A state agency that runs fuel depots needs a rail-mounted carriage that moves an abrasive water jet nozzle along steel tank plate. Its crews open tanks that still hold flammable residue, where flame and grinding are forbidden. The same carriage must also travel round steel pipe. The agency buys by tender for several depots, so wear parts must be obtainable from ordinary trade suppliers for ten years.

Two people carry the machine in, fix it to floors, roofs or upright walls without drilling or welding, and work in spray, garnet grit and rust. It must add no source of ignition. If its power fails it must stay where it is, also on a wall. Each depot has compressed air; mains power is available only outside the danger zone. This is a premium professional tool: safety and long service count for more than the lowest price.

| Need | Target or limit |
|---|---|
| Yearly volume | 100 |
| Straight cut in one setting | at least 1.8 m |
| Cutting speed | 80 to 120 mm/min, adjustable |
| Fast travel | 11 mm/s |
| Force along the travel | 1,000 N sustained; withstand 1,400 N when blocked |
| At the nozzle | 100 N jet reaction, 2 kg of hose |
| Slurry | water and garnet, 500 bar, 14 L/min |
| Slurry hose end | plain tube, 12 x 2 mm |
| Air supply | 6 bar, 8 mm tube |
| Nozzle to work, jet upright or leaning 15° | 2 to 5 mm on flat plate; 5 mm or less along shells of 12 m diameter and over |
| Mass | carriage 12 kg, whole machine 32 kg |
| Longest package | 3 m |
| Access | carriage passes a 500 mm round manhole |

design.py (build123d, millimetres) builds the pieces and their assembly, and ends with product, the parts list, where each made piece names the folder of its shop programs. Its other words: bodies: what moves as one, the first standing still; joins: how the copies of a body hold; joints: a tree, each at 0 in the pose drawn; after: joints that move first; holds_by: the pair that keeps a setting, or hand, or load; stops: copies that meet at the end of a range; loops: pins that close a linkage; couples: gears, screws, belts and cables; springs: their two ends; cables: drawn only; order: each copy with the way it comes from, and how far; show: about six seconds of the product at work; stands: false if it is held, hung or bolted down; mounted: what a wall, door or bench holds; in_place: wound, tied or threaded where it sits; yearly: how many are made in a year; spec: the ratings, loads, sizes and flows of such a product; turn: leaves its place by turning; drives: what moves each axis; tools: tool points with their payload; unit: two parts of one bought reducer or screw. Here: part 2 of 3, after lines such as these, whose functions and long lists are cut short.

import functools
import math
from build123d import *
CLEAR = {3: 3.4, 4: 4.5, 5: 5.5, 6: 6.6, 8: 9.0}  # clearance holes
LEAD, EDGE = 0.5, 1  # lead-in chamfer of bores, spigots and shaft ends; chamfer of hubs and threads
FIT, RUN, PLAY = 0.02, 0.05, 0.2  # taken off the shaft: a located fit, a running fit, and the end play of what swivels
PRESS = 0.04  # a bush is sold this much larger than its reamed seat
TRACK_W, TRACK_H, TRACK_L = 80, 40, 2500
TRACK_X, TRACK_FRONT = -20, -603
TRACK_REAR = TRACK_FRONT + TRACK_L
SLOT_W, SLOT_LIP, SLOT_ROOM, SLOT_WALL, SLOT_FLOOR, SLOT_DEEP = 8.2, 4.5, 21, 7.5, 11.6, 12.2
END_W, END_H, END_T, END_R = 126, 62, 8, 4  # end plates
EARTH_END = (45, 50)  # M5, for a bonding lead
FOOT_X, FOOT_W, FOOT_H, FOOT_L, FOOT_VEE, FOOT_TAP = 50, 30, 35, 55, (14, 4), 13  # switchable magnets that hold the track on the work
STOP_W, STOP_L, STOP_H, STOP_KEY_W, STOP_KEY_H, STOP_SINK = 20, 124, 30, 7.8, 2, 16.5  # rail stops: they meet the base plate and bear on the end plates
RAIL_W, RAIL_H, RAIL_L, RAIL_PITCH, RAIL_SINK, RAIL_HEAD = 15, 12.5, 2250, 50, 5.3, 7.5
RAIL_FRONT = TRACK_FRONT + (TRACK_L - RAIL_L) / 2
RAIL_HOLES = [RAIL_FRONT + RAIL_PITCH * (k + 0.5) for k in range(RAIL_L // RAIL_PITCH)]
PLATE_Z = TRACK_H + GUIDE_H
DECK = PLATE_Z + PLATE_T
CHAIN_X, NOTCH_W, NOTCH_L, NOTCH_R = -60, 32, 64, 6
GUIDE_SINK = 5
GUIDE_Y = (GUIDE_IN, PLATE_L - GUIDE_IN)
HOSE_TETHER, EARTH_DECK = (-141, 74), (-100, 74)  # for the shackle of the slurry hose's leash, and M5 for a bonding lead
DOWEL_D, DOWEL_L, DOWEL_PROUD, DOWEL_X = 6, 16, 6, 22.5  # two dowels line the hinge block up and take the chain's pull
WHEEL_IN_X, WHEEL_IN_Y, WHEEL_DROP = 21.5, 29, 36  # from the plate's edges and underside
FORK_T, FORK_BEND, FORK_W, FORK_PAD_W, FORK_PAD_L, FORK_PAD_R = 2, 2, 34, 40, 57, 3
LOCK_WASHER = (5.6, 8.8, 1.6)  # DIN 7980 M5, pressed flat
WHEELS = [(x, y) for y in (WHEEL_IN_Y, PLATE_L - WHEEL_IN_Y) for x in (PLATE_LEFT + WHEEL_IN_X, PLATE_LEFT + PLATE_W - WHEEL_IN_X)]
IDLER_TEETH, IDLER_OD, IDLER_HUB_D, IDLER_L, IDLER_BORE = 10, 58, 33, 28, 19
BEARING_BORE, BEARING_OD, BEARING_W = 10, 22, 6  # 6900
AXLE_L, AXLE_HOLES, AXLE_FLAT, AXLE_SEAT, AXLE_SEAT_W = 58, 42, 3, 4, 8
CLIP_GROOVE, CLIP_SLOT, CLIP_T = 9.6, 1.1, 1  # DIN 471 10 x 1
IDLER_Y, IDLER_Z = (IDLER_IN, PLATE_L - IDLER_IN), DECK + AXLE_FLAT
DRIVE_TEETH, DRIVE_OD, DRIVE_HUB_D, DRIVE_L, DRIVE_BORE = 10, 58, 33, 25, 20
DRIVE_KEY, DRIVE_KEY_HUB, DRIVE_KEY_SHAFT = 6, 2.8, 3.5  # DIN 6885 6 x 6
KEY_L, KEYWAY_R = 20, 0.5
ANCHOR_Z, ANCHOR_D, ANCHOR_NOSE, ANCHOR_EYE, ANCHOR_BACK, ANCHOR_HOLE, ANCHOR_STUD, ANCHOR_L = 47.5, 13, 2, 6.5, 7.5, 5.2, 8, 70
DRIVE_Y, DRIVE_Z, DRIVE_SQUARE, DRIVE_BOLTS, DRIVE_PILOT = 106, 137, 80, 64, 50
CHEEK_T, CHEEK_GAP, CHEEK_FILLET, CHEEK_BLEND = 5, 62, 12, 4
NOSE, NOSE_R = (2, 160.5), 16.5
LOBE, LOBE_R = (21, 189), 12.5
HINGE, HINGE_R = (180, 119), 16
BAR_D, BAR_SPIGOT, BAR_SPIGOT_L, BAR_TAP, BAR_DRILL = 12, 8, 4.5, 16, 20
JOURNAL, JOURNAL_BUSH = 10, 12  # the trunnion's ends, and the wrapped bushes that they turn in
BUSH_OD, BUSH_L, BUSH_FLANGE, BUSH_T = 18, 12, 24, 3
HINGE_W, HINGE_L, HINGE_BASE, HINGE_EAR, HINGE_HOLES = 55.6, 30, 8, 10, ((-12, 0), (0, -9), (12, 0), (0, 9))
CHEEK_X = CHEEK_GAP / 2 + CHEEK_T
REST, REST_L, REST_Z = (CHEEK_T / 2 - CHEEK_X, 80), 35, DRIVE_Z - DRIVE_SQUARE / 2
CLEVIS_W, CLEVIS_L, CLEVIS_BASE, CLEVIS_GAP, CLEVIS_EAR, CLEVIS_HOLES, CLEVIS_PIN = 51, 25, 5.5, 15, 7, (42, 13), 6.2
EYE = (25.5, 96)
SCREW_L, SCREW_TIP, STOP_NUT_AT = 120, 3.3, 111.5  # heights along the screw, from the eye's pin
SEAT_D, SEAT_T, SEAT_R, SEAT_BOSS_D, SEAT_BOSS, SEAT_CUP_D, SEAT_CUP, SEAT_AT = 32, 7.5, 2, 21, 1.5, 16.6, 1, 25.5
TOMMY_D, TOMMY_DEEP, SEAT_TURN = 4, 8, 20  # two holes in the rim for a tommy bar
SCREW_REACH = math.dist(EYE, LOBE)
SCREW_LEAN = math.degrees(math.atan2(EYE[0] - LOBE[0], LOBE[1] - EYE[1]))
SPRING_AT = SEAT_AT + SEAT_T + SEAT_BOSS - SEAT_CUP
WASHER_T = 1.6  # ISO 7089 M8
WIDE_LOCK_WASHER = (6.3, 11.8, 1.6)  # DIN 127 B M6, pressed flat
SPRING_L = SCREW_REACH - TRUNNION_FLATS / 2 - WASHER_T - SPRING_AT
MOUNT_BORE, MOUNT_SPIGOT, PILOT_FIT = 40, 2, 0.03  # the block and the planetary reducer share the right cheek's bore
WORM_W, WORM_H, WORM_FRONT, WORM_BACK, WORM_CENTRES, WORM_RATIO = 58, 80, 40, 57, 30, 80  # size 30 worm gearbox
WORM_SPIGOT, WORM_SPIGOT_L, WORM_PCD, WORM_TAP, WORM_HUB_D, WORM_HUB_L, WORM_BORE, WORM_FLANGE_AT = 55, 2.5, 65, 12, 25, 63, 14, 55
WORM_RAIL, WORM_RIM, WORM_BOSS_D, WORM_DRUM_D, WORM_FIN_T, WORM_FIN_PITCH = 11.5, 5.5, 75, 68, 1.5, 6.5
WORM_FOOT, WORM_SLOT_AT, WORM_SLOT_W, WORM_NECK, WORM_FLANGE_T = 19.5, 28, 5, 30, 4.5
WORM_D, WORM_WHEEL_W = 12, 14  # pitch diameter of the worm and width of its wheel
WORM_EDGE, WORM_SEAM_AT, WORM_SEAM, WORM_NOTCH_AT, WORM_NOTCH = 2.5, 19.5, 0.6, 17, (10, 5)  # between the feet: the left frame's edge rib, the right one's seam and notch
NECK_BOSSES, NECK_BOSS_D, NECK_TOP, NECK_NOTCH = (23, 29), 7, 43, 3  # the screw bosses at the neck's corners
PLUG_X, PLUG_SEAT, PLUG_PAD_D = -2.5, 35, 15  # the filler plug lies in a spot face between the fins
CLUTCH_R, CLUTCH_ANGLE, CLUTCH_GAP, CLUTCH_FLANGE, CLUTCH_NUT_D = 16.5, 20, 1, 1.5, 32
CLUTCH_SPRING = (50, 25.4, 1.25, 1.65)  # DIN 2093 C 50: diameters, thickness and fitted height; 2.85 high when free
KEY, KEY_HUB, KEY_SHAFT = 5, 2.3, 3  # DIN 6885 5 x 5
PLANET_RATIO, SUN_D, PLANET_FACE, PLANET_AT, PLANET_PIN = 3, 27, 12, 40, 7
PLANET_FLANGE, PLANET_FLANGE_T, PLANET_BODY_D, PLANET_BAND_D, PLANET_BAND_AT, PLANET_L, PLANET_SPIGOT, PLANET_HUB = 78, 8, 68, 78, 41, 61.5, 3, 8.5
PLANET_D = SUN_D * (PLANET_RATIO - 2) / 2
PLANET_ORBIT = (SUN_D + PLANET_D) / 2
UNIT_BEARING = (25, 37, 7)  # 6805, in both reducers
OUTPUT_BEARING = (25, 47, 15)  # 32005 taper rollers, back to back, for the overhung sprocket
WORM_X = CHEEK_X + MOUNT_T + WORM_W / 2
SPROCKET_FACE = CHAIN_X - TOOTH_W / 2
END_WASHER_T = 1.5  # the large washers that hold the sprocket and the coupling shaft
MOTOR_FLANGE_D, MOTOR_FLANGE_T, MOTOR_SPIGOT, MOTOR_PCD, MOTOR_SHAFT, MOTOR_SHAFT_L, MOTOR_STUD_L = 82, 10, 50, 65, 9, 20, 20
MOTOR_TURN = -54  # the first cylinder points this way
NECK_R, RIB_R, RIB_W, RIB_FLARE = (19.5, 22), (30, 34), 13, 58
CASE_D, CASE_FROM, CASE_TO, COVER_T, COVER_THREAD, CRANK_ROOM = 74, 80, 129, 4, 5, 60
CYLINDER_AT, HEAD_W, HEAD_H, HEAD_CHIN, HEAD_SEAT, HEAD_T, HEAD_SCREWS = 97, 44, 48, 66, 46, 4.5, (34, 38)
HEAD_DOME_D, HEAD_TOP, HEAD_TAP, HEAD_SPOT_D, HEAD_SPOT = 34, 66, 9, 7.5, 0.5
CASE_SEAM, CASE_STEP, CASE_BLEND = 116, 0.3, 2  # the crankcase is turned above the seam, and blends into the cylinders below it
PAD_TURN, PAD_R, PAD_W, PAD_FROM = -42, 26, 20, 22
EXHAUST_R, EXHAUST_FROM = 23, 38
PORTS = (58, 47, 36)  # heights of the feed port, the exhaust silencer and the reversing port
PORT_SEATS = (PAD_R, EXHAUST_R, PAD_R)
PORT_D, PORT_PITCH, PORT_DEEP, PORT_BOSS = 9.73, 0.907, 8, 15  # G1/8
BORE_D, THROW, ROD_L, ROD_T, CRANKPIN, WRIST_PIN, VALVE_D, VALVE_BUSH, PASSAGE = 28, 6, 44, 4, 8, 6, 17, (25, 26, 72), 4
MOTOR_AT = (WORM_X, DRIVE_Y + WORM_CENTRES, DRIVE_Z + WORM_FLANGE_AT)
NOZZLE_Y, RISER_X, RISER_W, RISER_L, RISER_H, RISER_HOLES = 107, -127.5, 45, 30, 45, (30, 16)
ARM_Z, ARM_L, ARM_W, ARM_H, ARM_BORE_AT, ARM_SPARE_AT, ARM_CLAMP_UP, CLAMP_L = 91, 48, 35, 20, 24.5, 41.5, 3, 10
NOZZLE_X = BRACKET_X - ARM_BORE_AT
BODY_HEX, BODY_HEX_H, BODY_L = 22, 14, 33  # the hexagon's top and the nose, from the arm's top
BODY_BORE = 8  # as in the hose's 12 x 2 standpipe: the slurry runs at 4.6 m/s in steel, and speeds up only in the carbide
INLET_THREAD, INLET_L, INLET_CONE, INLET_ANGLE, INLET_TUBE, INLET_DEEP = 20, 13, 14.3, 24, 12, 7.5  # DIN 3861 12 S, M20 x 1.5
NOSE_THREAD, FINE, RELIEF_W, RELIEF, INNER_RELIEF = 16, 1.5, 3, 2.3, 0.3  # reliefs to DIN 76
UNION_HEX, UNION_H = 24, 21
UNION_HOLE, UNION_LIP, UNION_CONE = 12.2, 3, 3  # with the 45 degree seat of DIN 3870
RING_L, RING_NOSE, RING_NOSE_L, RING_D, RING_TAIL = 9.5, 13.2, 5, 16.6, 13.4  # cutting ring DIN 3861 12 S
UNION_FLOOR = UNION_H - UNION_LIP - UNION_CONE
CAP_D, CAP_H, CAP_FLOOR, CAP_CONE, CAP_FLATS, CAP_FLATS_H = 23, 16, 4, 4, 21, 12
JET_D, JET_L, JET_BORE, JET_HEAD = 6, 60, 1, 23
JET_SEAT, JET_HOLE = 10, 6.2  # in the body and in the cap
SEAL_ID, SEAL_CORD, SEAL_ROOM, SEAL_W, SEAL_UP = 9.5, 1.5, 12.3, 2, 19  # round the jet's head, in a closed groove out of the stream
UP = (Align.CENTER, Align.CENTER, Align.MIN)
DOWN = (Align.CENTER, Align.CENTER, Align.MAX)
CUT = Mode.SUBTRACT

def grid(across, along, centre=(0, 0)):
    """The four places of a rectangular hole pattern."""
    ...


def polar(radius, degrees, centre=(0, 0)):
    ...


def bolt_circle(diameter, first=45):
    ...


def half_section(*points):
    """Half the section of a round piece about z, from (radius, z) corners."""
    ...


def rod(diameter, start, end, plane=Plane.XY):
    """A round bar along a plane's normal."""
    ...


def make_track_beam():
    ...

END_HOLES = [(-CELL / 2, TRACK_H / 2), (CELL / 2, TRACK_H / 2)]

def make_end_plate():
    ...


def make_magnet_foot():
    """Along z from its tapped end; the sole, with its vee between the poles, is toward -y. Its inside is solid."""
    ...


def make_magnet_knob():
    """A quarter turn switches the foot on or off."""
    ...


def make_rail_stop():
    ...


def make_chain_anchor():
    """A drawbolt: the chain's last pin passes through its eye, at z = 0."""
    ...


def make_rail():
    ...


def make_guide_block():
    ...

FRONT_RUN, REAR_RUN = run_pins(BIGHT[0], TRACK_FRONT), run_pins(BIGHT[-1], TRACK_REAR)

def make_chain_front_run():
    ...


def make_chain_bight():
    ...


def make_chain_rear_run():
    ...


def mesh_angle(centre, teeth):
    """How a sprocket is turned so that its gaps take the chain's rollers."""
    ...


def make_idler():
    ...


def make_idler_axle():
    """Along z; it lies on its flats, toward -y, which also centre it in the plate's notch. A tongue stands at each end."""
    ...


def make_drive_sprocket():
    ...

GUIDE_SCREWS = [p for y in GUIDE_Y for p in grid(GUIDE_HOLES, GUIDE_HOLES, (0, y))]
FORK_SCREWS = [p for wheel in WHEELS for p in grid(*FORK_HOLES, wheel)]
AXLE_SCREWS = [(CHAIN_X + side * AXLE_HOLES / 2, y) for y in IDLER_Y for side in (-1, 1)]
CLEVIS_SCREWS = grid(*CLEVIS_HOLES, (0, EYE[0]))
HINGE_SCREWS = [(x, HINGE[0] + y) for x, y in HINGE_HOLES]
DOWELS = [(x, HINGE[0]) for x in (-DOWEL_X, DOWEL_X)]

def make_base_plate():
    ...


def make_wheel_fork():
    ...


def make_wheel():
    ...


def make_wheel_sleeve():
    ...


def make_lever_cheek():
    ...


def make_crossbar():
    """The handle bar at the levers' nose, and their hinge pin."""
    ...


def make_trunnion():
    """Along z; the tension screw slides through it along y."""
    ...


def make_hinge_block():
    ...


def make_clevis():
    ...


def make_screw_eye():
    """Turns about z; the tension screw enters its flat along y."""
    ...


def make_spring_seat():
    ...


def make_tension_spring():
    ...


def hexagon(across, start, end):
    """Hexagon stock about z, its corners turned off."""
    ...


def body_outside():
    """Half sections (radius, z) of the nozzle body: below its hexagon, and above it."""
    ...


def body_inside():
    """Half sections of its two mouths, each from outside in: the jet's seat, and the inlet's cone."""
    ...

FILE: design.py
def make_nozzle_body():
    """Raised, with the top of the arm at z = 0."""
    (below, above), (nose, inlet) = body_outside(), body_inside()
    ends = (0, BODY_HEX_H + INLET_L), (0, -BODY_L)
    with BuildPart() as body:
        add(hexagon(BODY_HEX, -ARM_H, BODY_HEX_H))
        revolve(half_section(*below, *above, *ends), axis=Axis.Z)
        revolve(half_section(*nose, *inlet[::-1], *ends), axis=Axis.Z, mode=CUT)
        with Locations((0, 0, SEAL_UP - BODY_L)):
            Cylinder(SEAL_ROOM / 2, SEAL_W, mode=CUT)
    return body.part


def blind_thread(diameter, floor, mouth):
    """The hollow of a nut that is shut at one end: the thread, and its relief at the floor."""
    way = math.copysign(1, mouth - floor)
    r, relief = diameter / 2, diameter / 2 + INNER_RELIEF / 2
    return half_section((0, floor), (relief, floor), (relief, floor + way * RELIEF_W), (r, floor + way * RELIEF_W), (r, mouth), (0, mouth))


def make_union_nut():
    with BuildPart() as nut:
        add(hexagon(UNION_HEX, 0, UNION_H))
        Hole(UNION_HOLE / 2)
        revolve(blind_thread(INLET_THREAD, UNION_FLOOR, 0), axis=Axis.Z, mode=CUT)
        with Locations((0, 0, UNION_FLOOR)):
            Cone(UNION_HOLE / 2 + UNION_CONE, UNION_HOLE / 2, UNION_CONE, align=UP, mode=CUT)
    return nut.part


def make_cutting_ring():
    """Its nose is z = 0; the nut drives it into the inlet's cone, where it bites into the hose's standpipe."""
    bore, nose, r, tail = INLET_TUBE / 2, RING_NOSE / 2, RING_D / 2, RING_TAIL / 2
    with BuildPart() as ring:
        revolve(half_section((bore, 0), (nose, 0), (nose + LEAD, RING_NOSE_L), (r, RING_NOSE_L), (r, RING_L - r + tail), (tail, RING_L), (bore, RING_L)), axis=Axis.Z)
    return ring.part


def make_nozzle_cap():
    """Its floor, at z = 0, is drawn up to the body's nose and carries the jet's head."""
    r, top = CAP_D / 2, CAP_H - CAP_FLOOR
    with BuildPart() as cap:
        revolve(half_section((0, -CAP_FLOOR), (r - CAP_CONE, -CAP_FLOOR), (r, CAP_CONE - CAP_FLOOR), (r, top), (0, top)), axis=Axis.Z)
        Hole(JET_HOLE / 2)
        revolve(blind_thread(NOSE_THREAD, 0, top), axis=Axis.Z, mode=CUT)
        with Locations((0, 0, -CAP_FLOOR)):
            with GridLocations(2 * CAP_FLATS, 1, 2, 1):  # spanner flats, open toward the tip
                Box(CAP_FLATS, CAP_D, CAP_FLATS_H, align=UP, mode=CUT)
    return cap.part


def make_carbide_jet():
    tip, head = JET_HEAD - JET_L, (JET_SEAT - RUN) / 2
    with BuildPart() as jet:
        revolve(half_section((JET_BORE / 2, tip), (JET_D / 2 - 1, tip), (JET_D / 2, tip + 2), (JET_D / 2, 0), (head, 0), (head, JET_HEAD - 3 * LEAD), (head - LEAD, JET_HEAD),
                             (BODY_BORE / 2, JET_HEAD), (JET_BORE / 2, 0)), axis=Axis.Z)
    return jet.part


# ---------------------------------------------------------------- bought: parts that the three drive units share
def make_unit_bearing(bore, outside, width):
    """A deep groove ball bearing inside a bought unit, standing on z = 0; rings and balls are one solid."""
    middle, wall = (bore + outside) / 4, (outside - bore) / 7
    with BuildPart() as bearing:
        Cylinder(outside / 2, width, align=UP)
        Cylinder(outside / 2 - wall, width, align=UP, mode=CUT)
        Cylinder(bore / 2 + wall, width, align=UP)
        with Locations((0, 0, width / 2)):
            with PolarLocations(middle, 9):
                Sphere(wall * 1.05)
        Hole(bore / 2 + 0.03)
    return bearing.part


def make_taper_bearing(bore, outside, width):
    """A taper roller bearing, its cone's back face on z = 0; rings and rollers are one solid."""
    r, o = bore / 2 + 0.03, outside / 2
    with BuildPart() as bearing:
        revolve(half_section((r, 0), (r + 6, 0), (r + 6, 3), (r + 4, 3), (r + 2, width), (r, width)), axis=Axis.Z)
        revolve(half_section((o - 2, 3.5), (o, 3.5), (o, width), (o - 5, width)), axis=Axis.Z)
        with PolarLocations(r + 6.3, 16):
            add(Solid.make_cone(2.6, 2.2, 10, Plane((0, 0, 4), z_dir=(-0.22, 0, 1))))
    return bearing.part


def make_lip_seal(bore, outside, width):
    with BuildPart() as seal:
        r, o = bore / 2 - 0.25, outside / 2  # the lip presses on its shaft
        revolve(half_section((r, 0), (r + 1.4, 0), (r + 1.8, width - 1.2), (o - 1.2, width - 1.2), (o - 1.2, 0), (o, 0), (o, width), (r + 0.8, width), (r, 2)), axis=Axis.Z)
    return seal.part


def keyed_bore(diameter, key, depth, start, end):
    """A bore about z with its keyway toward +x."""
    with BuildPart(mode=Mode.PRIVATE) as bore:
        with BuildSketch(Plane.XY.offset(start)):
            Circle(diameter / 2)
            Rectangle(diameter / 2 + depth, key, align=(Align.MIN, Align.CENTER))
        extrude(amount=end - start)
    return bore.part


# ---------------------------------------------------------------- bought: planetary reducer, about z from its output flange
PLANET_BEARINGS = (1, 33, 56)  # the outer faces of the output pair, and the start of the sun's bearing
SHAFT_SHOULDER = SPROCKET_FACE + DRIVE_L + CHEEK_GAP / 2
DRIVE_KEY_AT = SHAFT_SHOULDER - DRIVE_L / 2
CARRIER_END, CARRIER_TAP = SHAFT_SHOULDER - DRIVE_L + LEAD, 18


def make_planetary_case():
    ring, seat, (_, cup, width) = SUN_D * (PLANET_RATIO - 1) / 2, UNIT_BEARING[1], OUTPUT_BEARING
    outer, inner, rear = PLANET_BEARINGS
    with BuildPart() as case:
        with BuildSketch():
            RectangleRounded(PLANET_FLANGE, PLANET_FLANGE, 6)
        extrude(amount=PLANET_FLANGE_T)
        add(rod(PLANET_BODY_D, 0, PLANET_BAND_AT))
        add(rod(PLANET_BAND_D, PLANET_BAND_AT, PLANET_L))
        add(rod(DRIVE_PILOT - PILOT_FIT, -CHEEK_T, PLANET_L + PLANET_SPIGOT))
        revolve(half_section((0, -CHEEK_T), (seat / 2, -CHEEK_T), (seat / 2, 0), (cup / 2, outer + 2), (cup / 2, outer + width), (cup / 2 - 3, outer + width), (cup / 2 - 3, inner - width), (cup / 2, inner - width), (cup / 2, inner),
                             (ring + 0.2, inner), (ring + 0.2, rear - 2), (seat / 2 - 2, rear - 2), (seat / 2 - 2, rear), (seat / 2, rear), (seat / 2, PLANET_L + PLANET_SPIGOT), (0, PLANET_L + PLANET_SPIGOT)), axis=Axis.Z, mode=CUT)
        with GridLocations(DRIVE_BOLTS, DRIVE_BOLTS, 2, 2):
            Cylinder(5 / 2, PLANET_FLANGE_T, align=UP, mode=CUT)
    return case.part


def make_planetary_carrier():
    """With the output shaft."""
    (outer, inner, _), journal = PLANET_BEARINGS, OUTPUT_BEARING[0]
    disc = inner + 1
    with BuildPart() as carrier:
        add(rod(DRIVE_BORE - FIT, CARRIER_END, SHAFT_SHOULDER))
        chamfer(carrier.edges().sort_by(Axis.Z)[0], LEAD)
        add(rod(journal, SHAFT_SHOULDER, disc))
        add(rod(journal + 6, outer - 0.9, outer - 0.1))
        add(rod(journal + 8, inner + 0.1, disc))
        add(rod(2 * PLANET_ORBIT + PLANET_PIN + 4, disc, PLANET_AT - 0.1))
        with PolarLocations(PLANET_ORBIT, 3):
            add(rod(PLANET_PIN, disc, PLANET_AT + PLANET_FACE + 1))
            add(rod(PLANET_PIN + 4, PLANET_AT + PLANET_FACE + 0.1, PLANET_AT + PLANET_FACE + 1.5))
        with BuildSketch(Plane.YZ.offset(DRIVE_BORE / 2 - DRIVE_KEY_SHAFT)):
            with Locations((0, DRIVE_KEY_AT)):
                SlotOverall(KEY_L, DRIVE_KEY, rotation=90)
        extrude(amount=DRIVE_KEY_SHAFT, mode=CUT)
        add(rod(6, CARRIER_END, CARRIER_END + CARRIER_TAP), mode=CUT)
    return carrier.part


def make_planet():
    with BuildPart() as planet:  # at its pitch circle
        Cylinder(PLANET_D / 2 - 0.1, PLANET_FACE, align=UP)
        Hole(PLANET_PIN / 2 + 0.03)
    return planet.part


def make_planetary_sun():
    """With the keyed input hub."""
    hub, end = PLANET_AT + PLANET_FACE + 2, PLANET_L + PLANET_HUB
    rear, width = PLANET_BEARINGS[2], UNIT_BEARING[2]
    with BuildPart() as sun:
        add(rod(SUN_D - 0.2, PLANET_AT + 0.5, hub))
        add(rod(UNIT_BEARING[0], hub, end))
        add(rod(UNIT_BEARING[0] + 3, hub, rear - 0.1))
        add(rod(UNIT_BEARING[0] + 3, rear + width + 0.1, rear + width + 1.3))
        add(keyed_bore(WORM_BORE, KEY, KEY_HUB, end - KEY_L - 3, end), mode=CUT)
    return sun.part


# ---------------------------------------------------------------- bought: worm gearbox, about its output; the worm stands behind it, along z
WORM_LINE = Plane((0, WORM_CENTRES, 0))
WORM_BEARINGS = ((10, 22, 6), -32), ((17, 26, 5), 27)  # 6900 and 6803, and their heights
WHEEL_BEARING_AT, COVER_AT, COVER_D = 14, 13, 56
RIGHT = Plane.YZ


def worm_side(inset, radius):
    with BuildSketch(mode=Mode.PRIVATE) as side:
        with Locations(((WORM_BACK - WORM_FRONT) / 2, 0)):
            RectangleRounded(WORM_FRONT + WORM_BACK - 2 * inset, WORM_H - 2 * inset, radius)
    return side.sketch


def worm_flange_face():
    """The lobed mounting face round the output."""
    with BuildSketch(mode=Mode.PRIVATE) as face:
        Circle(WORM_BOSS_D / 2)
        with PolarLocations(WORM_BOSS_D / 2 + 16, 4):
            Circle(24, mode=CUT)
    return face.sketch


def worm_neck():
    """The section of the neck that carries the input flange."""
    with BuildSketch(mode=Mode.PRIVATE) as neck:
        RectangleRounded(WORM_NECK - 2, WORM_NECK + 4, 4)
        with GridLocations(*NECK_BOSSES, 2, 2):
            Circle(NECK_BOSS_D / 2)
    return neck.sketch


def make_worm_housing():
    half, inner = WORM_W / 2, WORM_W / 2 - WORM_RAIL
    front = Plane.XZ.offset(WORM_FRONT)
    with BuildPart() as housing:
        for side in (-1, 1):  # the two frames, with their feet
            extrude(RIGHT.offset(side * inner) * worm_side(0, 1.5), amount=WORM_RAIL, dir=(side, 0, 0))
            extrude(RIGHT.offset(side * (inner + 2)) * worm_side(WORM_RIM - 1.5, 3), amount=WORM_RAIL, dir=(side, 0, 0), mode=CUT)
        with Locations((0, -WORM_FRONT, 0), (0, WORM_BACK, 0)):
            Box(WORM_W, 5, WORM_H - 2 * WORM_FOOT, mode=CUT)
        with Locations((0, 0, WORM_H / 2), (0, 0, -WORM_H / 2)):
            with Locations((0, (WORM_BACK - WORM_FRONT) / 2)):
                Box(WORM_W, WORM_FRONT + WORM_BACK - 2 * WORM_FOOT, 5, mode=CUT)
        for face in (front, Plane.XZ.offset(WORM_RIM - WORM_BACK)):
            with BuildSketch(face):
                with GridLocations(WORM_W, 2 * WORM_SLOT_AT, 2, 2):
                    SlotOverall(14, WORM_SLOT_W)
            extrude(amount=-WORM_RIM, mode=CUT)
        with BuildSketch(front):
            with GridLocations(WORM_W - WORM_RAIL, WORM_H - 10, 2, 2):
                RectangleRounded(6.5, 4.5, 0.6)
        extrude(amount=-2, mode=CUT)
        with BuildSketch(front):  # the left frame is open between its feet, down to the bearing's boss
            with Locations((-inner, 0)):
                Rectangle(WORM_RAIL - WORM_EDGE, WORM_H - 2 * WORM_FOOT, align=(Align.MAX, Align.CENTER))
        extrude(amount=-WORM_RIM, mode=CUT)
        for k in range(-2, 3):  # cooling fins
            extrude(RIGHT.offset(k * WORM_FIN_PITCH) * worm_side(2.5, 8), amount=WORM_FIN_T / 2, both=True)
        add(rod(WORM_DRUM_D, -inner, inner, RIGHT))
        add(rod(WORM_BOSS_D, -half + 4, -inner, RIGHT))
        add(rod(WORM_BOSS_D, inner, half - 5, RIGHT))
        extrude(RIGHT.offset(-half) * worm_flange_face(), amount=4, dir=(1, 0, 0))
        add(rod(WORM_SPIGOT - PILOT_FIT, -half - WORM_SPIGOT_L, -inner, RIGHT))
        add(rod(2 * inner + 1, 2.5 - WORM_H / 2, WORM_H / 2 - 2.5, WORM_LINE))
        extrude(WORM_LINE.offset(NECK_TOP) * worm_neck(), amount=-9)
        with Locations((PLUG_X, 0)):
            add(rod(PLUG_PAD_D, PLUG_SEAT, WORM_FRONT, Plane.XZ), mode=CUT)
            add(rod(PLUG_PAD_D, WORM_DRUM_D / 2 - 3, PLUG_SEAT, Plane.XZ))
        with BuildSketch(front):
            with Locations((WORM_SEAM_AT, 0)):
                Rectangle(WORM_SEAM, WORM_H - 2 * WORM_FOOT, align=(Align.MAX, Align.CENTER))
        extrude(amount=-2.5 - WORM_SEAM, mode=CUT)
        with BuildSketch(front):
            with Locations((WORM_NOTCH_AT, 0)):
                Rectangle(*WORM_NOTCH)
        extrude(amount=-WORM_RIM, mode=CUT)
        # inside
        add(rod(2 * WORM_CENTRES - WORM_D + 6, -COVER_AT + 1, COVER_AT, RIGHT), mode=CUT)
        add(rod(COVER_D, COVER_AT, half, RIGHT), mode=CUT)
        add(rod(UNIT_BEARING[1] - 4, -WHEEL_BEARING_AT, 0, RIGHT), mode=CUT)
        add(rod(UNIT_BEARING[1], -WORM_W, -WHEEL_BEARING_AT, RIGHT), mode=CUT)
        (low, low_at), (high, high_at) = WORM_BEARINGS
        add(rod(19, low_at, high_at, WORM_LINE), mode=CUT)
        add(rod(low[1], -WORM_H, low_at + low[2], WORM_LINE), mode=CUT)
        add(rod(high[1], high_at, WORM_H, WORM_LINE), mode=CUT)
        add(Pos(PLUG_X, 0) * rod(8, 20, WORM_FRONT, Plane.XZ), mode=CUT)
        with Locations(*[RIGHT.offset(-half).location * Pos(*p) for p in bolt_circle(WORM_PCD)]):
            Cylinder(6 / 2, WORM_TAP, align=UP, mode=CUT)
    return housing.part


def make_worm_cover():
    half = WORM_W / 2
    with BuildPart() as cover:
        add(rod(COVER_D, COVER_AT, half - 5, RIGHT))
        add(rod(WORM_BOSS_D - 9, half - 5, half - 3, RIGHT))
        extrude(RIGHT.offset(half - 5) * worm_flange_face(), amount=5, dir=(1, 0, 0))
        add(rod(WORM_SPIGOT, half - 5, half + WORM_SPIGOT_L - 1, RIGHT))
        add(rod(UNIT_BEARING[1] - 4, 0, WHEEL_BEARING_AT, RIGHT), mode=CUT)
        add(rod(UNIT_BEARING[1], WHEEL_BEARING_AT, WORM_W, RIGHT), mode=CUT)
        with BuildSketch(RIGHT.offset(half)):
            Circle(WORM_SPIGOT / 2 - 2.5)
            Circle(UNIT_BEARING[1] / 2 + 2.5, mode=CUT)
        extrude(amount=WORM_SPIGOT_L, mode=CUT)
        with Locations(*[RIGHT.offset(half).location * Pos(*p) for p in bolt_circle(WORM_PCD)]):
            Cylinder(6 / 2, 5, align=DOWN, mode=CUT)
    return cover.part


def make_worm_input_flange():
    under = WORM_FLANGE_AT - WORM_FLANGE_T
    with BuildPart() as flange:
        extrude(Plane.XY.offset(NECK_TOP) * worm_neck(), amount=under - NECK_TOP)
        with BuildSketch(Plane.XZ.offset(WORM_NECK / 2)):  # the notch in its front
            Polygon((0, NECK_TOP + 2), (NECK_NOTCH, under), (-NECK_NOTCH, under), align=None)
        extrude(amount=NECK_NOTCH, mode=CUT)
        add(rod(MOTOR_FLANGE_D, under, WORM_FLANGE_AT))
        with Locations((0, 0, WORM_FLANGE_AT)):
            CounterBoreHole(10, MOTOR_SPIGOT / 2, 2.8)
        with Locations(*bolt_circle(MOTOR_PCD)):
            Hole(CLEAR[5] / 2, WORM_H)
    return flange.part


def make_filler_plug():
    with BuildPart() as plug:
        Cylinder(5.5, 3, align=UP)
        fillet(plug.edges().sort_by(Axis.Z)[-1], 1)
        Cylinder(4, 8, align=DOWN)
        with BuildSketch(Plane.XY.offset(3)):
            RegularPolygon(2, 6, major_radius=False)
        extrude(amount=-3, mode=CUT)
    return plug.part


def make_worm_end_cap():
    with BuildPart() as cap:
        Cylinder(WORM_BEARINGS[0][0][1] / 2, 4, align=UP)
    return cap.part


def make_worm():
    """Its hollow upper end takes the motor's shaft; the thread stands at its pitch diameter."""
    (low, low_at), (high, high_at) = WORM_BEARINGS
    top = WORM_FLANGE_AT - 4
    with BuildPart() as worm:
        add(rod(low[0], low_at, high_at))
        add(rod(WORM_D - 0.2, -13, 13))
        add(rod(low[0] + 3, low_at + low[2] + 0.1, -20))
        add(rod(high[0], high_at - 3, top))
        add(rod(high[0] + 1.5, high_at - 3, high_at - 0.1))
        add(keyed_bore(MOTOR_SHAFT, 3, 1.4, WORM_FLANGE_AT - MOTOR_SHAFT_L - 1, top), mode=CUT)
    return worm.part


CLUTCH_SPRING_AT = WORM_WHEEL_W / 2 + PLAY + CLUTCH_FLANGE
CLUTCH_NUT_AT = CLUTCH_SPRING_AT + CLUTCH_SPRING[3]


def clutch_cone(start, end):
    """Half the section of one of the clutch's cones, between two distances from the wheel's middle."""
    radius = lambda z: CLUTCH_R + (abs(z) - WORM_WHEEL_W / 4) * math.tan(math.radians(CLUTCH_ANGLE))
    return half_section((0, start), (radius(start), start), (radius(end), end), (0, end))


def make_worm_wheel_hub():
    """With the clutch's fixed cone."""
    with BuildPart() as hub:
        Cylinder(WORM_HUB_D / 2, WORM_HUB_L)
        add(rod(WORM_HUB_D + 4, 0.1 - WHEEL_BEARING_AT, -WORM_WHEEL_W / 2))
        revolve(clutch_cone(-WORM_WHEEL_W / 2, -CLUTCH_GAP / 2), axis=Axis.Z)
        add(keyed_bore(WORM_BORE, KEY, KEY_HUB, -WORM_HUB_L, WORM_HUB_L), mode=CUT)
    return hub.part


def make_clutch_cone():
    with BuildPart() as cone:
        revolve(clutch_cone(CLUTCH_GAP / 2, CLUTCH_SPRING_AT), axis=Axis.Z)
        add(rod(CLUTCH_SPRING[0] + EDGE, CLUTCH_SPRING_AT - CLUTCH_FLANGE, CLUTCH_SPRING_AT))
        Hole(WORM_HUB_D / 2)
    return cone.part


def make_clutch_spring():
    outside, bore, thick, high = CLUTCH_SPRING
    with BuildPart() as spring:
        revolve(half_section((outside / 2, 0), (outside / 2, thick), (bore / 2, high), (bore / 2, high - thick)), axis=Axis.Z)
    return spring.part


def make_worm_wheel():
    """The bronze rim, throated to the worm's pitch cylinder."""
    with BuildPart() as wheel:
        Cylinder(WORM_CENTRES - WORM_D / 2 + 1.5, WORM_WHEEL_W)
        Torus(WORM_CENTRES, WORM_D / 2 + 0.1, mode=CUT)
        for side in (-1, 1):
            revolve(clutch_cone(0, side * WORM_WHEEL_W / 2), axis=Axis.Z, mode=CUT)
    return wheel.part


# ---------------------------------------------------------------- bought: air motor, about z from its flange; the first cylinder lies along +x
CYLINDERS = (0, 120, 240)
MOTOR_BEARINGS = ((12, 28, 8), 12), ((17, 30, 7), 74)  # 6001 and 6903, and their heights
CYLINDER = Plane((0, 0, CYLINDER_AT), x_dir=(0, 1, 0), z_dir=(1, 0, 0))
STUDS = bolt_circle(MOTOR_PCD, 45 - MOTOR_TURN)
DUCT_AT = HEAD_CHIN + 5


def head_outline():
    w, h, chin = HEAD_W / 2, HEAD_H / 2, HEAD_CHIN - CYLINDER_AT
    with BuildSketch(mode=Mode.PRIVATE) as outline:
        Polygon((-w, h), (-w, -h), (-RIB_W / 2, chin), (RIB_W / 2, chin), (w, -h), (w, h), align=None)
        fillet(outline.vertices(), 4.5)
    return outline.sketch


def neck_rib():
    """The rib that carries one cylinder's air passage; it flares into the cylinder's chin."""
    rows = [(MOTOR_FLANGE_T, RIB_R[0]), (RIB_FLARE, RIB_R[1]), (RIB_FLARE + 4, RIB_R[1] + 2.5), (HEAD_CHIN + 1, RIB_R[1] + 8), (CASE_FROM, RIB_R[1] + 8)]
    with BuildPart(mode=Mode.PRIVATE) as rib:
        for z, reach in rows:
            with BuildSketch(Plane.XY.offset(z)) as row:
                Polygon((0, -RIB_W * 0.8), (reach, -RIB_W * 0.42), (reach, RIB_W * 0.42), (0, RIB_W * 0.8), align=None)
                fillet(row.vertices().group_by(Axis.X)[-1], RIB_W * 0.4)
        loft(ruled=True)
    return rib.part


def port_pad(reach, start):
    with BuildPart(mode=Mode.PRIVATE) as pad:
        with BuildSketch(Plane.YZ) as face:
            Polygon((-PAD_W / 2 + 2, start), (PAD_W / 2 - 2, start), (PAD_W / 2, CASE_FROM + 1), (-PAD_W / 2, CASE_FROM + 1), align=None)
            fillet(face.vertices().group_by(Axis.Y)[0], PAD_W / 2 - 2.2)
        extrude(amount=reach)
        fillet(pad.faces().sort_by(Axis.X)[-1].edges().filter_by_position(Axis.Z, 0, CASE_FROM), 1)
    return pad.part


def air_ways():
    """Drilled passages: from the feed and reversing ports to the valve, from the exhaust port to the crankcase, and from the valve up each rib to its head."""
    ways = []
    for turn, height, seat in zip(CYLINDERS, PORTS, PORT_SEATS):
        port = Rot(0, 0, turn + PAD_TURN) * Pos(0, 0, height)
        ways += [port * rod(PORT_D, seat - PORT_DEEP, seat + 1, RIGHT)]
        if height != PORTS[1]:
            ways += [port * rod(PASSAGE + 1, 0, PAD_R, RIGHT)]
        else:  # the crankcase breathes through the silencer
            ways += [port * Pos(PAD_R - PORT_DEEP, 0) * rod(PASSAGE, 0, CASE_FROM + 6 - height)]
        duct = Rot(0, 0, turn)
        ways += [duct * Pos(0, 0, PORTS[1]) * rod(PASSAGE, 0, PAD_R + 2.5, RIGHT), duct * Pos(PAD_R, 0) * rod(PASSAGE - 0.4, PORTS[1], DUCT_AT), duct * Pos(0, 0, DUCT_AT) * rod(PASSAGE, PAD_R - 2.5, HEAD_SEAT, RIGHT)]
    return ways


def crankcase_plan():
    """The crankcase and the roots of its cylinders, blended into it."""
    with BuildSketch(mode=Mode.PRIVATE) as plan:
        Circle(CASE_D / 2)
        with PolarLocations(HEAD_SEAT / 2, 3):
            Rectangle(HEAD_SEAT, HEAD_W)
        fillet(plan.vertices().sort_by_distance((0, 0, 0))[:6], CASE_BLEND)
    return plan.sketch


def make_motor_case():
    (low, low_at), (high, high_at) = MOTOR_BEARINGS
    with BuildPart() as case:
        add(rod(CASE_D, CASE_FROM, CASE_SEAM))
        fillet(case.edges().sort_by(Axis.Z)[0], 3)
        extrude(Plane.XY.offset(CASE_SEAM) * crankcase_plan(), amount=CASE_FROM + 3 - CASE_SEAM)
        add(rod(CASE_D - 2 * CASE_STEP, CASE_SEAM, CASE_TO))
        Cylinder(MOTOR_FLANGE_D / 2, MOTOR_FLANGE_T, align=UP)
        Cylinder(MOTOR_SPIGOT / 2 - 0.015, 2.5, align=DOWN)
        with Locations((0, 0, MOTOR_FLANGE_T)):
            Cone(*NECK_R, CASE_FROM - MOTOR_FLANGE_T, align=UP)
        with PolarLocations(0, 3):
            add(neck_rib())
        add(Rot(0, 0, CYLINDERS[0] + PAD_TURN) * port_pad(PAD_R, PAD_FROM))
        add(Rot(0, 0, CYLINDERS[1] + PAD_TURN) * port_pad(EXHAUST_R, EXHAUST_FROM))
        add(Rot(0, 0, CYLINDERS[2] + PAD_TURN) * Pos(0, 0, PORTS[2]) * rod(PORT_BOSS, 0, PAD_R, RIGHT))
        for turn in CYLINDERS:
            extrude(Rot(0, 0, turn) * (CYLINDER.offset(15) * head_outline()), amount=HEAD_SEAT - 15, dir=polar(1, turn))
        # inside
        add(rod(CRANK_ROOM, high_at + high[2] + 1, CASE_TO), mode=CUT)
        add(rod(high[1], high_at, CASE_TO), mode=CUT)
        add(rod(VALVE_BUSH[0], VALVE_BUSH[1], CASE_TO), mode=CUT)
        add(rod(VALVE_D + 4, 0, CASE_TO), mode=CUT)
        add(rod(low[1], -3, low_at + low[2]), mode=CUT)
        with PolarLocations(0, 3):
            add(rod(BORE_D, 0, HEAD_SEAT, CYLINDER), mode=CUT)
            for spot in grid(*HEAD_SCREWS):
                add(CYLINDER.offset(HEAD_SEAT).location * Pos(*spot) * rod(3, -HEAD_TAP, 0), mode=CUT)
        add(air_ways(), mode=CUT)
        with Locations(*STUDS):
            Cylinder(5 / 2, MOTOR_FLANGE_T, align=UP, mode=CUT)
    return case.part


def make_motor_cover():
    with BuildPart() as cover:
        Cylinder(CASE_D / 2 - CASE_STEP, COVER_T, align=UP)
        chamfer(cover.edges().filter_by(GeomType.CIRCLE), LEAD)
        Cylinder(CRANK_ROOM / 2, COVER_THREAD, align=DOWN)
        Cylinder(CRANK_ROOM / 2 - 3, COVER_THREAD, align=DOWN, mode=CUT)
    return cover.part


def make_cylinder_head():
    """Seats on z = 0; y is the motor's up."""
    top, r, chin = HEAD_TOP - HEAD_SEAT, HEAD_DOME_D / 2, HEAD_CHIN - CYLINDER_AT
    with BuildPart() as head:
        Cylinder(r, top, align=UP)
        fillet(head.edges().sort_by(Axis.Z)[-1], 1.5)
        extrude(head_outline(), amount=HEAD_T)
        with Locations((0, 0, HEAD_T)):
            Cone(r + 3, r - 0.5, 3, align=UP)
            with PolarLocations(r + 1, 3, 0, 180, endpoint=True):
                Box(6, 2.5, 3.5, align=UP)
        with BuildSketch(Plane.XY.offset(HEAD_T)):  # the sloping duct from the chin to the cylinder's top
            with Locations((0, chin / 2)):
                RectangleRounded(RIB_W + 1, -chin - 1, 4)
        with BuildSketch(Plane.XY.offset(top - 1.5)):
            with Locations((0, -r / 2)):
                RectangleRounded(RIB_W - 3, r + 3, 4)
        loft()
        Cylinder(BORE_D / 2, top - 4, align=UP, mode=CUT)
        add(rod(PASSAGE, -2, 21, Plane((0, DUCT_AT - CYLINDER_AT, 0), z_dir=(0, 1, 0.9))), mode=CUT)
        with Locations(*grid(*HEAD_SCREWS)):
            Hole(CLEAR[3] / 2, top)
            add(rod(HEAD_SPOT_D, HEAD_T - HEAD_SPOT, top), mode=CUT)
    return head.part


def make_valve_bush():
    with BuildPart() as bush:
        add(rod(*VALVE_BUSH))
        Hole(VALVE_D / 2 + 0.03)
        add(air_ways(), mode=CUT)
    return bush.part


def make_crank():
    """Output shaft, rotary valve, web with its balance weight, and crankpin, which stands toward +x."""
    (low, low_at), (high, high_at) = MOTOR_BEARINGS
    web, pin = high_at + high[2] + 2, CYLINDER_AT - 1.5 * ROD_T
    with BuildPart() as crank:
        add(rod(MOTOR_SHAFT - FIT, -MOTOR_SHAFT_L, 0))
        add(rod(low[0], 0, low_at + low[2] + 0.1))
        add(rod(VALVE_D, low_at + low[2] + 0.1, web))
        add(rod(VALVE_D + 4, high_at + high[2] + 0.1, web))
        with Locations((MOTOR_SHAFT / 2 - 0.3, 0, -MOTOR_SHAFT_L / 2 - 2)):
            Box(3, 3, 12)  # key
        with BuildSketch(Plane.XY.offset(web)):
            Circle(22)
            Rectangle(44, 44, align=(Align.MIN, Align.CENTER), mode=CUT)
            Circle(THROW + CRANKPIN - 1)
        extrude(amount=pin - web - 0.1)
        with Locations((THROW, 0)):
            add(rod(CRANKPIN, web, pin + 3 * ROD_T + 0.1))
            add(rod(CRANKPIN + 4, pin + 3 * ROD_T + 0.1, pin + 3 * ROD_T + 2))
        for side, height in ((1, PORTS[0]), (-1, PORTS[2])):  # a ring groove at each port, and a flat that leads from it to half of the cylinders
            with Locations((0, 0, height)):
                Cylinder(VALVE_D / 2, 5, mode=CUT)
                Cylinder(VALVE_D / 2 - 2.5, 5)
            with Locations((0, side * (VALVE_D / 2 + 1), (height + PORTS[1]) / 2)):
                Box(VALVE_D, 7, abs(height - PORTS[1]) + 5, mode=CUT)
    return crank.part


def make_connecting_rod():
    with BuildPart() as link:
        with BuildSketch():
            Circle(CRANKPIN / 2 + 3.5)
            Rectangle(ROD_L, WRIST_PIN + 1, align=(Align.MIN, Align.CENTER))
            Circle(CRANKPIN / 2 + 0.03, mode=CUT)
            with Locations((ROD_L, 0)):
                Circle(WRIST_PIN / 2 + 2.5)
                Circle(WRIST_PIN / 2 + 0.03, mode=CUT)
        extrude(amount=ROD_T / 2 - PLAY, both=True)
    return link.part


def make_piston():
    """Along x, its wrist pin on z."""
    with BuildPart() as piston:
        add(rod(BORE_D - 0.08, -7, 11, RIGHT))
        for x in (4, 7.5):  # ring grooves
            add(rod(BORE_D, x, x + 1.5, RIGHT), mode=CUT)
            add(rod(BORE_D - 1, x, x + 1.5, RIGHT))
        Box(14, 16, 3 * ROD_T + 0.4, mode=CUT)
        Cylinder(WRIST_PIN / 2, 4 * ROD_T)
    return piston.part


def wrist_pin(turn):
    """How far out a piston's pin stands."""
    x, y = polar(THROW, -turn)
    return x + math.sqrt(ROD_L**2 - y**2)


def rod_angle(turn):
    x, y = polar(wrist_pin(turn), turn)
    return math.degrees(math.atan2(y, x - THROW))


def make_air_fitting():
    """Push-in fitting G1/8 for 8 mm tube, short, with a hexagon socket."""
    with BuildPart() as fitting:
        Cylinder(6.5, 8, align=UP)
        chamfer(fitting.edges().sort_by(Axis.Z)[-1], 0.6)
        Cylinder(PORT_D / 2, 6, align=DOWN)
        with Locations((0, 0, 8)):
            CounterBoreHole(2.5, 5, 6)
    return fitting.part


def make_fitting_collar():
    with BuildPart() as collar:
        add(rod(12.4, 8, 11))
        fillet(collar.edges().sort_by(Axis.Z)[-1], 0.8)
        add(rod(10, 2, 8))
        Hole(4.05)
    return collar.part


def make_silencer():
    with BuildPart() as silencer:
        add(hexagon(11, 0, 2))
        Cylinder(PORT_D / 2, 6, align=DOWN)
        Cylinder(3, 6, align=DOWN, mode=CUT)
    return silencer.part


# ---------------------------------------------------------------- bought: standard parts
SOCKET_HEAD = {3: (5.5, 2.5), 4: (7, 3), 5: (8.5, 4), 6: (10, 5), 8: (13, 6)}  # ISO 4762: head, key
NUT = {5: (8, 4.7), 6: (10, 5.2), 8: (13, 6.8), 14: (21, 12.8)}  # ISO 4032: flats, height
HEX_HEAD = {5: 3.5, 8: 5.3}  # ISO 4017: height
SLOT_NUT = (1.2, -6.4)  # its top and its underside


def shank(d, length):
    with BuildPart(mode=Mode.PRIVATE) as bar:
        Cylinder(d / 2, length, align=DOWN)
        chamfer(bar.edges().sort_by(Axis.Z)[0], min(0.12 * d, 0.6))
    return bar.part


def socket(key, top, depth):
    with BuildPart(mode=Mode.PRIVATE) as hollow:
        with BuildSketch(Plane.XY.offset(top)):
            RegularPolygon(key / 2, 6, major_radius=False)
        extrude(amount=-depth)
    return hollow.part


def make_cap_screw(d, length):
    head, key = SOCKET_HEAD[d]
    with BuildPart() as screw:
        Cylinder(head / 2, d, align=UP)
        chamfer(screw.edges().sort_by(Axis.Z)[-1], d / 10)
        add(shank(d, length))
        add(socket(key, d, 0.55 * d), mode=CUT)
    return screw.part


def make_button_screw(d, length):
    head, high, key = {5: (9.5, 2.75, 3), 6: (10.5, 3.3, 4)}[d]
    with BuildPart() as screw:
        with BuildSketch(Plane.XZ):
            with BuildLine():
                Polyline((key * 0.6, high), (0, high), (0, 0), (head / 2, 0), (head / 2, 0.15 * high))
                RadiusArc((head / 2, 0.15 * high), (key * 0.6, high), -head / 2)
            make_face()
        revolve(axis=Axis.Z)
        add(shank(d, length))
        add(socket(key, high, 0.6 * high), mode=CUT)
    return screw.part


def make_hex_bolt(d, length):
    with BuildPart() as bolt:
        add(hexagon(NUT[d][0], 0, HEX_HEAD[d]))
        add(shank(d, length))
    return bolt.part


def make_stud(d, length):
    with BuildPart() as stud:
        Cylinder(d / 2, length, align=DOWN)
        chamfer(stud.edges().filter_by(GeomType.CIRCLE), LEAD)
    return stud.part


def make_dowel():
    with BuildPart() as dowel:
        Cylinder(DOWEL_D / 2, DOWEL_L, align=UP)
        chamfer(dowel.edges().filter_by(GeomType.CIRCLE), LEAD)
    return dowel.part


def make_nut(d, nylon=False):
    flats, high = NUT[d]
    with BuildPart() as nut:
        add(hexagon(flats, 0, high))
        if nylon:
            with Locations((0, 0, high)):
                Cone(0.47 * flats, 0.4 * flats, 0.3 * d, align=UP)
        Hole(d / 2)
    return nut.part


def make_ring(bore, outside, width):
    """A washer, or one ring of a ball bearing."""
    with BuildPart() as ring:
        Cylinder(outside / 2, width, align=UP)
        Hole(bore / 2)
    return ring.part


def make_lock_washer(bore, outside, width):
    with BuildPart() as washer:
        add(make_ring(bore, outside, width))
        with Locations(Location((outside / 2, 0, width / 2), (30, 0, 0))):  # the slanting split
            Box(outside / 2, 0.3, 4 * width, mode=CUT)
    return washer.part

def make_bearing_outer():
    with BuildPart() as ring:  # with its balls and seals, which lie below the faces
        Cylinder(BEARING_OD / 2, BEARING_W, align=UP)
        Hole(BEARING_OD / 2 - 1.9)
        add(rod(BEARING_OD - 2, 0.3, BEARING_W - 0.3))
        Hole(13.9 / 2)
    return ring.part


def make_o_ring():
    with BuildPart() as ring:
        Torus((SEAL_ID + SEAL_CORD) / 2, SEAL_CORD / 2)
    return ring.part


def make_key(width):
    with BuildPart() as key:
        with BuildSketch():
            SlotOverall(KEY_L, width)
        extrude(amount=width)
        chamfer(key.faces().sort_by(Axis.Z)[0].edges() + key.faces().sort_by(Axis.Z)[-1].edges(), 0.3)
    return key.part


def make_circlip():
    inner, lug, back, wide, gap = CLIP_GROOVE / 2, 3.3, 1.8, 3, 2.4
    with BuildPart() as ring:
        with BuildSketch():
            with Locations((0, 0.2 * back)):
                Circle(inner + 0.8 * back)
            with Locations((0, -0.6 * inner)):
                Rectangle(gap + 2 * wide, inner + lug, align=(Align.CENTER, Align.MAX))
            Circle(inner + lug, mode=Mode.INTERSECT)
            Circle(inner, mode=CUT)
            Rectangle(gap, inner + 2 * lug, align=(Align.CENTER, Align.MAX), mode=CUT)
            with Locations((-2.7, -6), (2.7, -6)):
                Circle(0.75, mode=CUT)  # for the pliers
        extrude(amount=CLIP_T)
    return ring.part


def make_hinge_bush():
    with BuildPart() as bush:
        Cylinder((BUSH_OD + PRESS) / 2, BUSH_L - BUSH_T, align=DOWN)
        Cylinder(BUSH_FLANGE / 2, BUSH_T, align=UP)
        Hole(BAR_D / 2)
        rims = bush.edges().filter_by(GeomType.CIRCLE).group_by(Axis.Z)
        chamfer(rims[0] + rims[-1], 0.4)
    return bush.part


def make_slot_nut(d):
    """Its shoulders bear under the slot's lips at z = 0; the slot runs along y."""
    half = [(3.9, SLOT_NUT[0]), (3.9, 0), (6.75, 0), (6.75, -4), (4.35, SLOT_NUT[1])]
    with BuildPart() as nut:
        with BuildSketch(Plane.XZ.offset(8)):
            Polygon(*half[::-1], *[(-x, z) for x, z in half], align=None)
        extrude(amount=-22)
        with Locations((0, 11.65, -5.95)):
            Sphere(1.75)  # the sprung ball
        Hole(d / 2)
    return nut.part


# ---------------------------------------------------------------- places
def facing(x, y, z, way=1, turn=0):
    """A place whose z points across the track, to the right (1) or the left (-1), turned about it."""
    return Plane((x, y, z), x_dir=(0, 1, 0), z_dir=(way, 0, 0)).location * Rot(0, 0, turn)


def lengthways(x, y, z, way):
    """A place whose z points along the track."""
    return Plane((x, y, z), x_dir=(1, 0, 0), z_dir=(0, way, 0)).location


def on_drive(x, way=1, turn=0):
    return facing(x, DRIVE_Y, DRIVE_Z, way, turn)


def on_screw(height):
    """A place on the tension screw, which leans a little forward."""
    return Pos(0, *EYE) * Rot(SCREW_LEAN, 0, 0) * Pos(0, 0, height)


def lever_swing(reach):
    """How far the levers have risen when the trunnion stands that far from the eye."""
    a, b = math.dist(HINGE, EYE), math.dist(HINGE, LOBE)
    angle = lambda c: math.degrees(math.acos((a * a + b * b - c * c) / (2 * a * b)))
    return angle(reach) - angle(SCREW_REACH)


FLIP = Rot(180, 0, 0)
SIDES = (-1, 1)
WHEEL_Z = PLATE_Z - WHEEL_DROP
ENDS = ((TRACK_FRONT, -1), (TRACK_REAR, 1))
STOPS_Y = (TRACK_FRONT + STOP_L / 2, TRACK_REAR - STOP_L / 2)
FEET = [Plane((TRACK_X + side * FOOT_X, y + way * END_T, FOOT_H / 2), x_dir=(-way, 0, 0), z_dir=(0, way, 0)).location for y, way in ENDS for side in SIDES]
DRIVE_TURN = mesh_angle((DRIVE_Y, DRIVE_Z), DRIVE_TEETH)
GEARBOX = Pos(WORM_X, DRIVE_Y, DRIVE_Z)
MOTOR = Pos(*MOTOR_AT) * Rot(0, 0, MOTOR_TURN)
REDUCER = on_drive(-CHEEK_GAP / 2)
CARRIER = on_drive(-CHEEK_GAP / 2, 1, DRIVE_TURN)
SHAFT = on_drive(WORM_X - WORM_HUB_L / 2)
HEAD_SEATS = [Rot(0, 0, turn) * CYLINDER.offset(HEAD_SEAT).location for turn in CYLINDERS]
HEADS = [MOTOR * seat for seat in HEAD_SEATS]
PORT_PLACES = [MOTOR * Rot(0, 0, turn + PAD_TURN) * facing(seat, 0, z) for turn, z, seat in zip(CYLINDERS, PORTS, PORT_SEATS)]
PISTONS = [MOTOR * Rot(0, 0, turn) * Pos(wrist_pin(turn), 0, CYLINDER_AT) for turn in CYLINDERS]
RODS = [MOTOR * Pos(THROW, 0, CYLINDER_AT + (k - 1) * ROD_T) * Rot(0, 0, rod_angle(turn)) for k, turn in enumerate(CYLINDERS)]
PLANETS = [CARRIER * Pos(*polar(PLANET_ORBIT, turn), PLANET_AT) for turn in (0, 120, 240)]
KEYWAY = Plane((0, 0, 0), x_dir=(0, 0, 1), z_dir=(1, 0, 0)).location
NOZZLE = Pos(NOZZLE_X, NOZZLE_Y)

if __name__ == "__main__":
    m4x16, m5x16, m6x16, lock_washer = make_cap_screw(4, 16), make_cap_screw(5, 16), make_cap_screw(6, 16), make_lock_washer(*LOCK_WASHER)
    m3x12, m5x12, m5x60, m6x20, m6x25, m8x25 = make_cap_screw(3, 12), make_cap_screw(5, 12), make_cap_screw(5, 60), make_cap_screw(6, 20), make_cap_screw(6, 25), make_cap_screw(8, 25)
    nut5, nut8, lock_nut, stud, axle_bolt = make_nut(5), make_nut(8), make_nut(5, nylon=True), make_stud(5, MOTOR_STUD_L), make_hex_bolt(5, 40)
    slot_nut4, slot_nut6, washer6, circlip, key5 = make_slot_nut(4), make_slot_nut(6), make_lock_washer(*WIDE_LOCK_WASHER), make_circlip(), make_key(KEY)
    end_plate, rail_stop, anchor, guide = make_end_plate(), make_rail_stop(), make_chain_anchor(), make_guide_block()
    foot, knob, m8x20, washer8, dowel = make_magnet_foot(), make_magnet_knob(), make_cap_screw(8, 20), make_ring(8.4, 16, WASHER_T), make_dowel()
    fork, wheel, sleeve, idler, axle = make_wheel_fork(), make_wheel(), make_wheel_sleeve(), make_idler(), make_idler_axle()
    inner_ring, outer_ring = make_ring(BEARING_BORE, 13.8, BEARING_W), make_bearing_outer()
    cheek, crossbar, bush, journal_bush = make_lever_cheek(), make_crossbar(), make_hinge_bush(), make_ring(JOURNAL, JOURNAL_BUSH + PRESS, CHEEK_T)
    unit_bearing, output_bearing, hub_seal, planet = make_unit_bearing(*UNIT_BEARING), make_taper_bearing(*OUTPUT_BEARING), make_lip_seal(*UNIT_BEARING[:2], 6), make_planet()
    head, piston, connecting_rod, fitting, collar = make_cylinder_head(), make_piston(), make_connecting_rod(), make_air_fitting(), make_fitting_collar()
    bearing_places = [facing(CHAIN_X + side * IDLER_L / 2, y, IDLER_Z, -side) for y in IDLER_Y for side in SIDES]
    bar_ends = [facing(side * CHEEK_X, *at, side) for side in SIDES for at in (NOSE, HINGE)]

    assembly = Compound(children=[
        # track
        lengthways(TRACK_X, TRACK_FRONT, TRACK_H / 2, 1) * make_track_beam(),  # Track beam-1
        Pos(0, RAIL_FRONT, TRACK_H) * make_rail(),  # Rail-1
        *[Pos(0, y, TRACK_H - SLOT_LIP) * slot_nut4 for y in RAIL_HOLES],  # Rail slot nut
        *[Pos(0, y, TRACK_H + RAIL_H - RAIL_SINK) * m4x16 for y in RAIL_HOLES],  # Rail screw
        *[Pos(0, y, TRACK_H) * rail_stop for y in STOPS_Y],  # Rail stop
        *[Pos(0, y, TRACK_H - SLOT_LIP) * slot_nut6 for y in STOPS_Y],  # Stop slot nut
        *[Pos(0, y, TRACK_H + STOP_H - STOP_SINK) * m6x25 for y in STOPS_Y],  # Stop screw
        *[lengthways(TRACK_X, y, 0, -1) * end_plate for y in (TRACK_FRONT, TRACK_REAR + END_T)],  # End plate
        *[lengthways(TRACK_X + x, y + way * END_T, z, way) * m8x25 for y, way in ENDS for x, z in END_HOLES],  # End plate screw
        *[lengthways(TRACK_X + EARTH_END[0], y + way * END_T, EARTH_END[1], way) * lock_washer for y, way in ENDS],  # Track earth washer
        *[lengthways(TRACK_X + EARTH_END[0], y + way * (END_T + LOCK_WASHER[2]), EARTH_END[1], way) * m5x12 for y, way in ENDS],  # Track earth screw
        *[place * foot for place in FEET],  # Magnet foot
        *[place * Pos(0, 0, FOOT_L) * knob for place in FEET],  # Magnet knob
        *[place * Pos(0, 0, -END_T) * FLIP * washer8 for place in FEET],  # Foot washer
        *[place * Pos(0, 0, -END_T - WASHER_T) * FLIP * m8x20 for place in FEET],  # Foot screw
        *[lengthways(CHAIN_X, pin[0], ANCHOR_Z, way) * anchor for pin, way in ((FRONT_RUN[-1], -1), (REAR_RUN[-1], 1))],  # Chain anchor
        *[lengthways(CHAIN_X, y + way * END_T * out, ANCHOR_Z, way * (2 * out - 1)) * nut8 for y, way in ENDS for out in (0, 1)],  # Anchor nut
        facing(CHAIN_X, 0, 0) * make_chain_front_run(),  # Chain front run-1
        facing(CHAIN_X, 0, 0) * make_chain_bight(),  # Chain bight-1
        facing(CHAIN_X, 0, 0) * make_chain_rear_run(),  # Chain rear run-1
        # chassis
        *[Pos(0, y, TRACK_H) * guide for y in GUIDE_Y],  # Guide block
        Pos(0, 0, PLATE_Z) * make_base_plate(),  # Base plate-1
        *[Pos(*p, DECK - GUIDE_SINK) * m4x16 for p in GUIDE_SCREWS],  # Guide screw
        Pos(*EARTH_DECK, DECK) * lock_washer,  # Plate earth washer-1
        Pos(*EARTH_DECK, DECK + LOCK_WASHER[2]) * m5x12,  # Plate earth screw-1
        *[Pos(*p, PLATE_Z) * fork for p in WHEELS],  # Wheel fork
        *[Pos(*p, PLATE_Z - FORK_T) * FLIP * lock_washer for p in FORK_SCREWS],  # Fork washer
        *[Pos(*p, PLATE_Z - FORK_T - LOCK_WASHER[2]) * FLIP * m5x12 for p in FORK_SCREWS],  # Fork screw
        *[facing(*p, WHEEL_Z) * wheel for p in WHEELS],  # Wheel
        *[facing(*p, WHEEL_Z) * sleeve for p in WHEELS],  # Wheel sleeve
        *[facing(x - FORK_W / 2, y, WHEEL_Z, -1) * axle_bolt for x, y in WHEELS],  # Wheel bolt
        *[facing(x + FORK_W / 2, y, WHEEL_Z) * lock_nut for x, y in WHEELS],  # Wheel nut
        *[facing(CHAIN_X, y, IDLER_Z, 1, mesh_angle((y, IDLER_Z), IDLER_TEETH)) * idler for y in IDLER_Y],  # Idler
        *[facing(CHAIN_X, y, IDLER_Z) * axle for y in IDLER_Y],  # Idler axle
        *[place * inner_ring for place in bearing_places],  # Idler bearing inner
        *[place * outer_ring for place in bearing_places],  # Idler bearing outer
        *[facing(CHAIN_X + side * IDLER_L / 2, y, IDLER_Z, side) * circlip for y in IDLER_Y for side in SIDES],  # Idler circlip
        *[Pos(*p, IDLER_Z + AXLE_SEAT) * m4x16 for p in AXLE_SCREWS],  # Axle screw
        # levers
        Pos(0, HINGE[0], DECK) * make_hinge_block(),  # Hinge block-1
        *[Pos(*p, DECK + DOWEL_PROUD - DOWEL_L) * dowel for p in DOWELS],  # Hinge dowel
        *[Pos(*p, DECK + HINGE_BASE) * m5x16 for p in HINGE_SCREWS],  # Hinge screw
        *[facing(side * HINGE_W / 2, *HINGE, side) * bush for side in SIDES],  # Hinge bush
        Pos(*REST, REST_Z - HEX_HEAD[8]) * make_hex_bolt(8, REST_L),  # Rest bolt-1
        Pos(*REST, DECK) * nut8,  # Rest nut-1
        *[on_drive(x) * cheek for x in (-CHEEK_X, CHEEK_GAP / 2)],  # Lever cheek
        *[facing(side * CHEEK_GAP / 2, *LOBE, side) * journal_bush for side in SIDES],  # Trunnion bush
        *[facing(0, *at) * crossbar for at in (NOSE, HINGE)],  # Crossbar
        *[place * washer6 for place in bar_ends],  # Crossbar washer
        *[place * Pos(0, 0, WIDE_LOCK_WASHER[2]) * m6x16 for place in bar_ends],  # Crossbar screw
        facing(0, *LOBE, 1, SCREW_LEAN) * make_trunnion(),  # Trunnion-1
        *[facing(side * (CHEEK_X + PLAY), *LOBE, side) * circlip for side in SIDES],  # Trunnion circlip
        # tension screw
        Pos(0, EYE[0], DECK) * make_clevis(),  # Clevis-1
        *[Pos(*p, DECK + CLEVIS_BASE) * m4x16 for p in CLEVIS_SCREWS],  # Clevis screw
        facing(CLEVIS_GAP / 2 + CLEVIS_EAR, *EYE) * washer6,  # Pivot washer-1
        facing(CLEVIS_GAP / 2 + CLEVIS_EAR + WIDE_LOCK_WASHER[2], *EYE) * make_cap_screw(6, 40),  # Pivot screw-1
        facing(-CLEVIS_GAP / 2 - CLEVIS_EAR, *EYE, -1) * make_nut(6, nylon=True),  # Pivot nut-1
        facing(0, *EYE, 1, SCREW_LEAN) * make_screw_eye(),  # Screw eye-1
        on_screw(SCREW_TIP + SCREW_L) * make_cap_screw(8, SCREW_L),  # Tension screw-1
        on_screw(STOP_NUT_AT) * make_nut(8, nylon=True),  # Stop nut-1
        on_screw(SEAT_AT) * Rot(0, 0, SEAT_TURN) * make_spring_seat(),  # Spring seat-1
        on_screw(SPRING_AT) * make_tension_spring(),  # Tension spring-1
        on_screw(SPRING_AT + SPRING_L) * washer8,  # Spring washer-1
        # sprocket and planetary reducer
        on_drive(CHAIN_X, 1, DRIVE_TURN) * make_drive_sprocket(),  # Drive sprocket-1
        CARRIER * Pos(DRIVE_BORE / 2 - DRIVE_KEY_SHAFT, 0, DRIVE_KEY_AT) * KEYWAY * make_key(DRIVE_KEY),  # Sprocket key-1
        on_drive(SPROCKET_FACE, -1) * make_ring(6.4, 30, END_WASHER_T),  # Sprocket washer-1
        on_drive(SPROCKET_FACE - END_WASHER_T, -1) * washer6,  # Sprocket lock washer-1
        on_drive(SPROCKET_FACE - END_WASHER_T - WIDE_LOCK_WASHER[2], -1) * m6x16,  # Sprocket screw-1
        REDUCER * make_planetary_case(),  # Planetary case-1
        CARRIER * make_planetary_carrier(),  # Planetary carrier-1
        *[place * planet for place in PLANETS],  # Planet
        REDUCER * make_planetary_sun(),  # Planetary sun-1
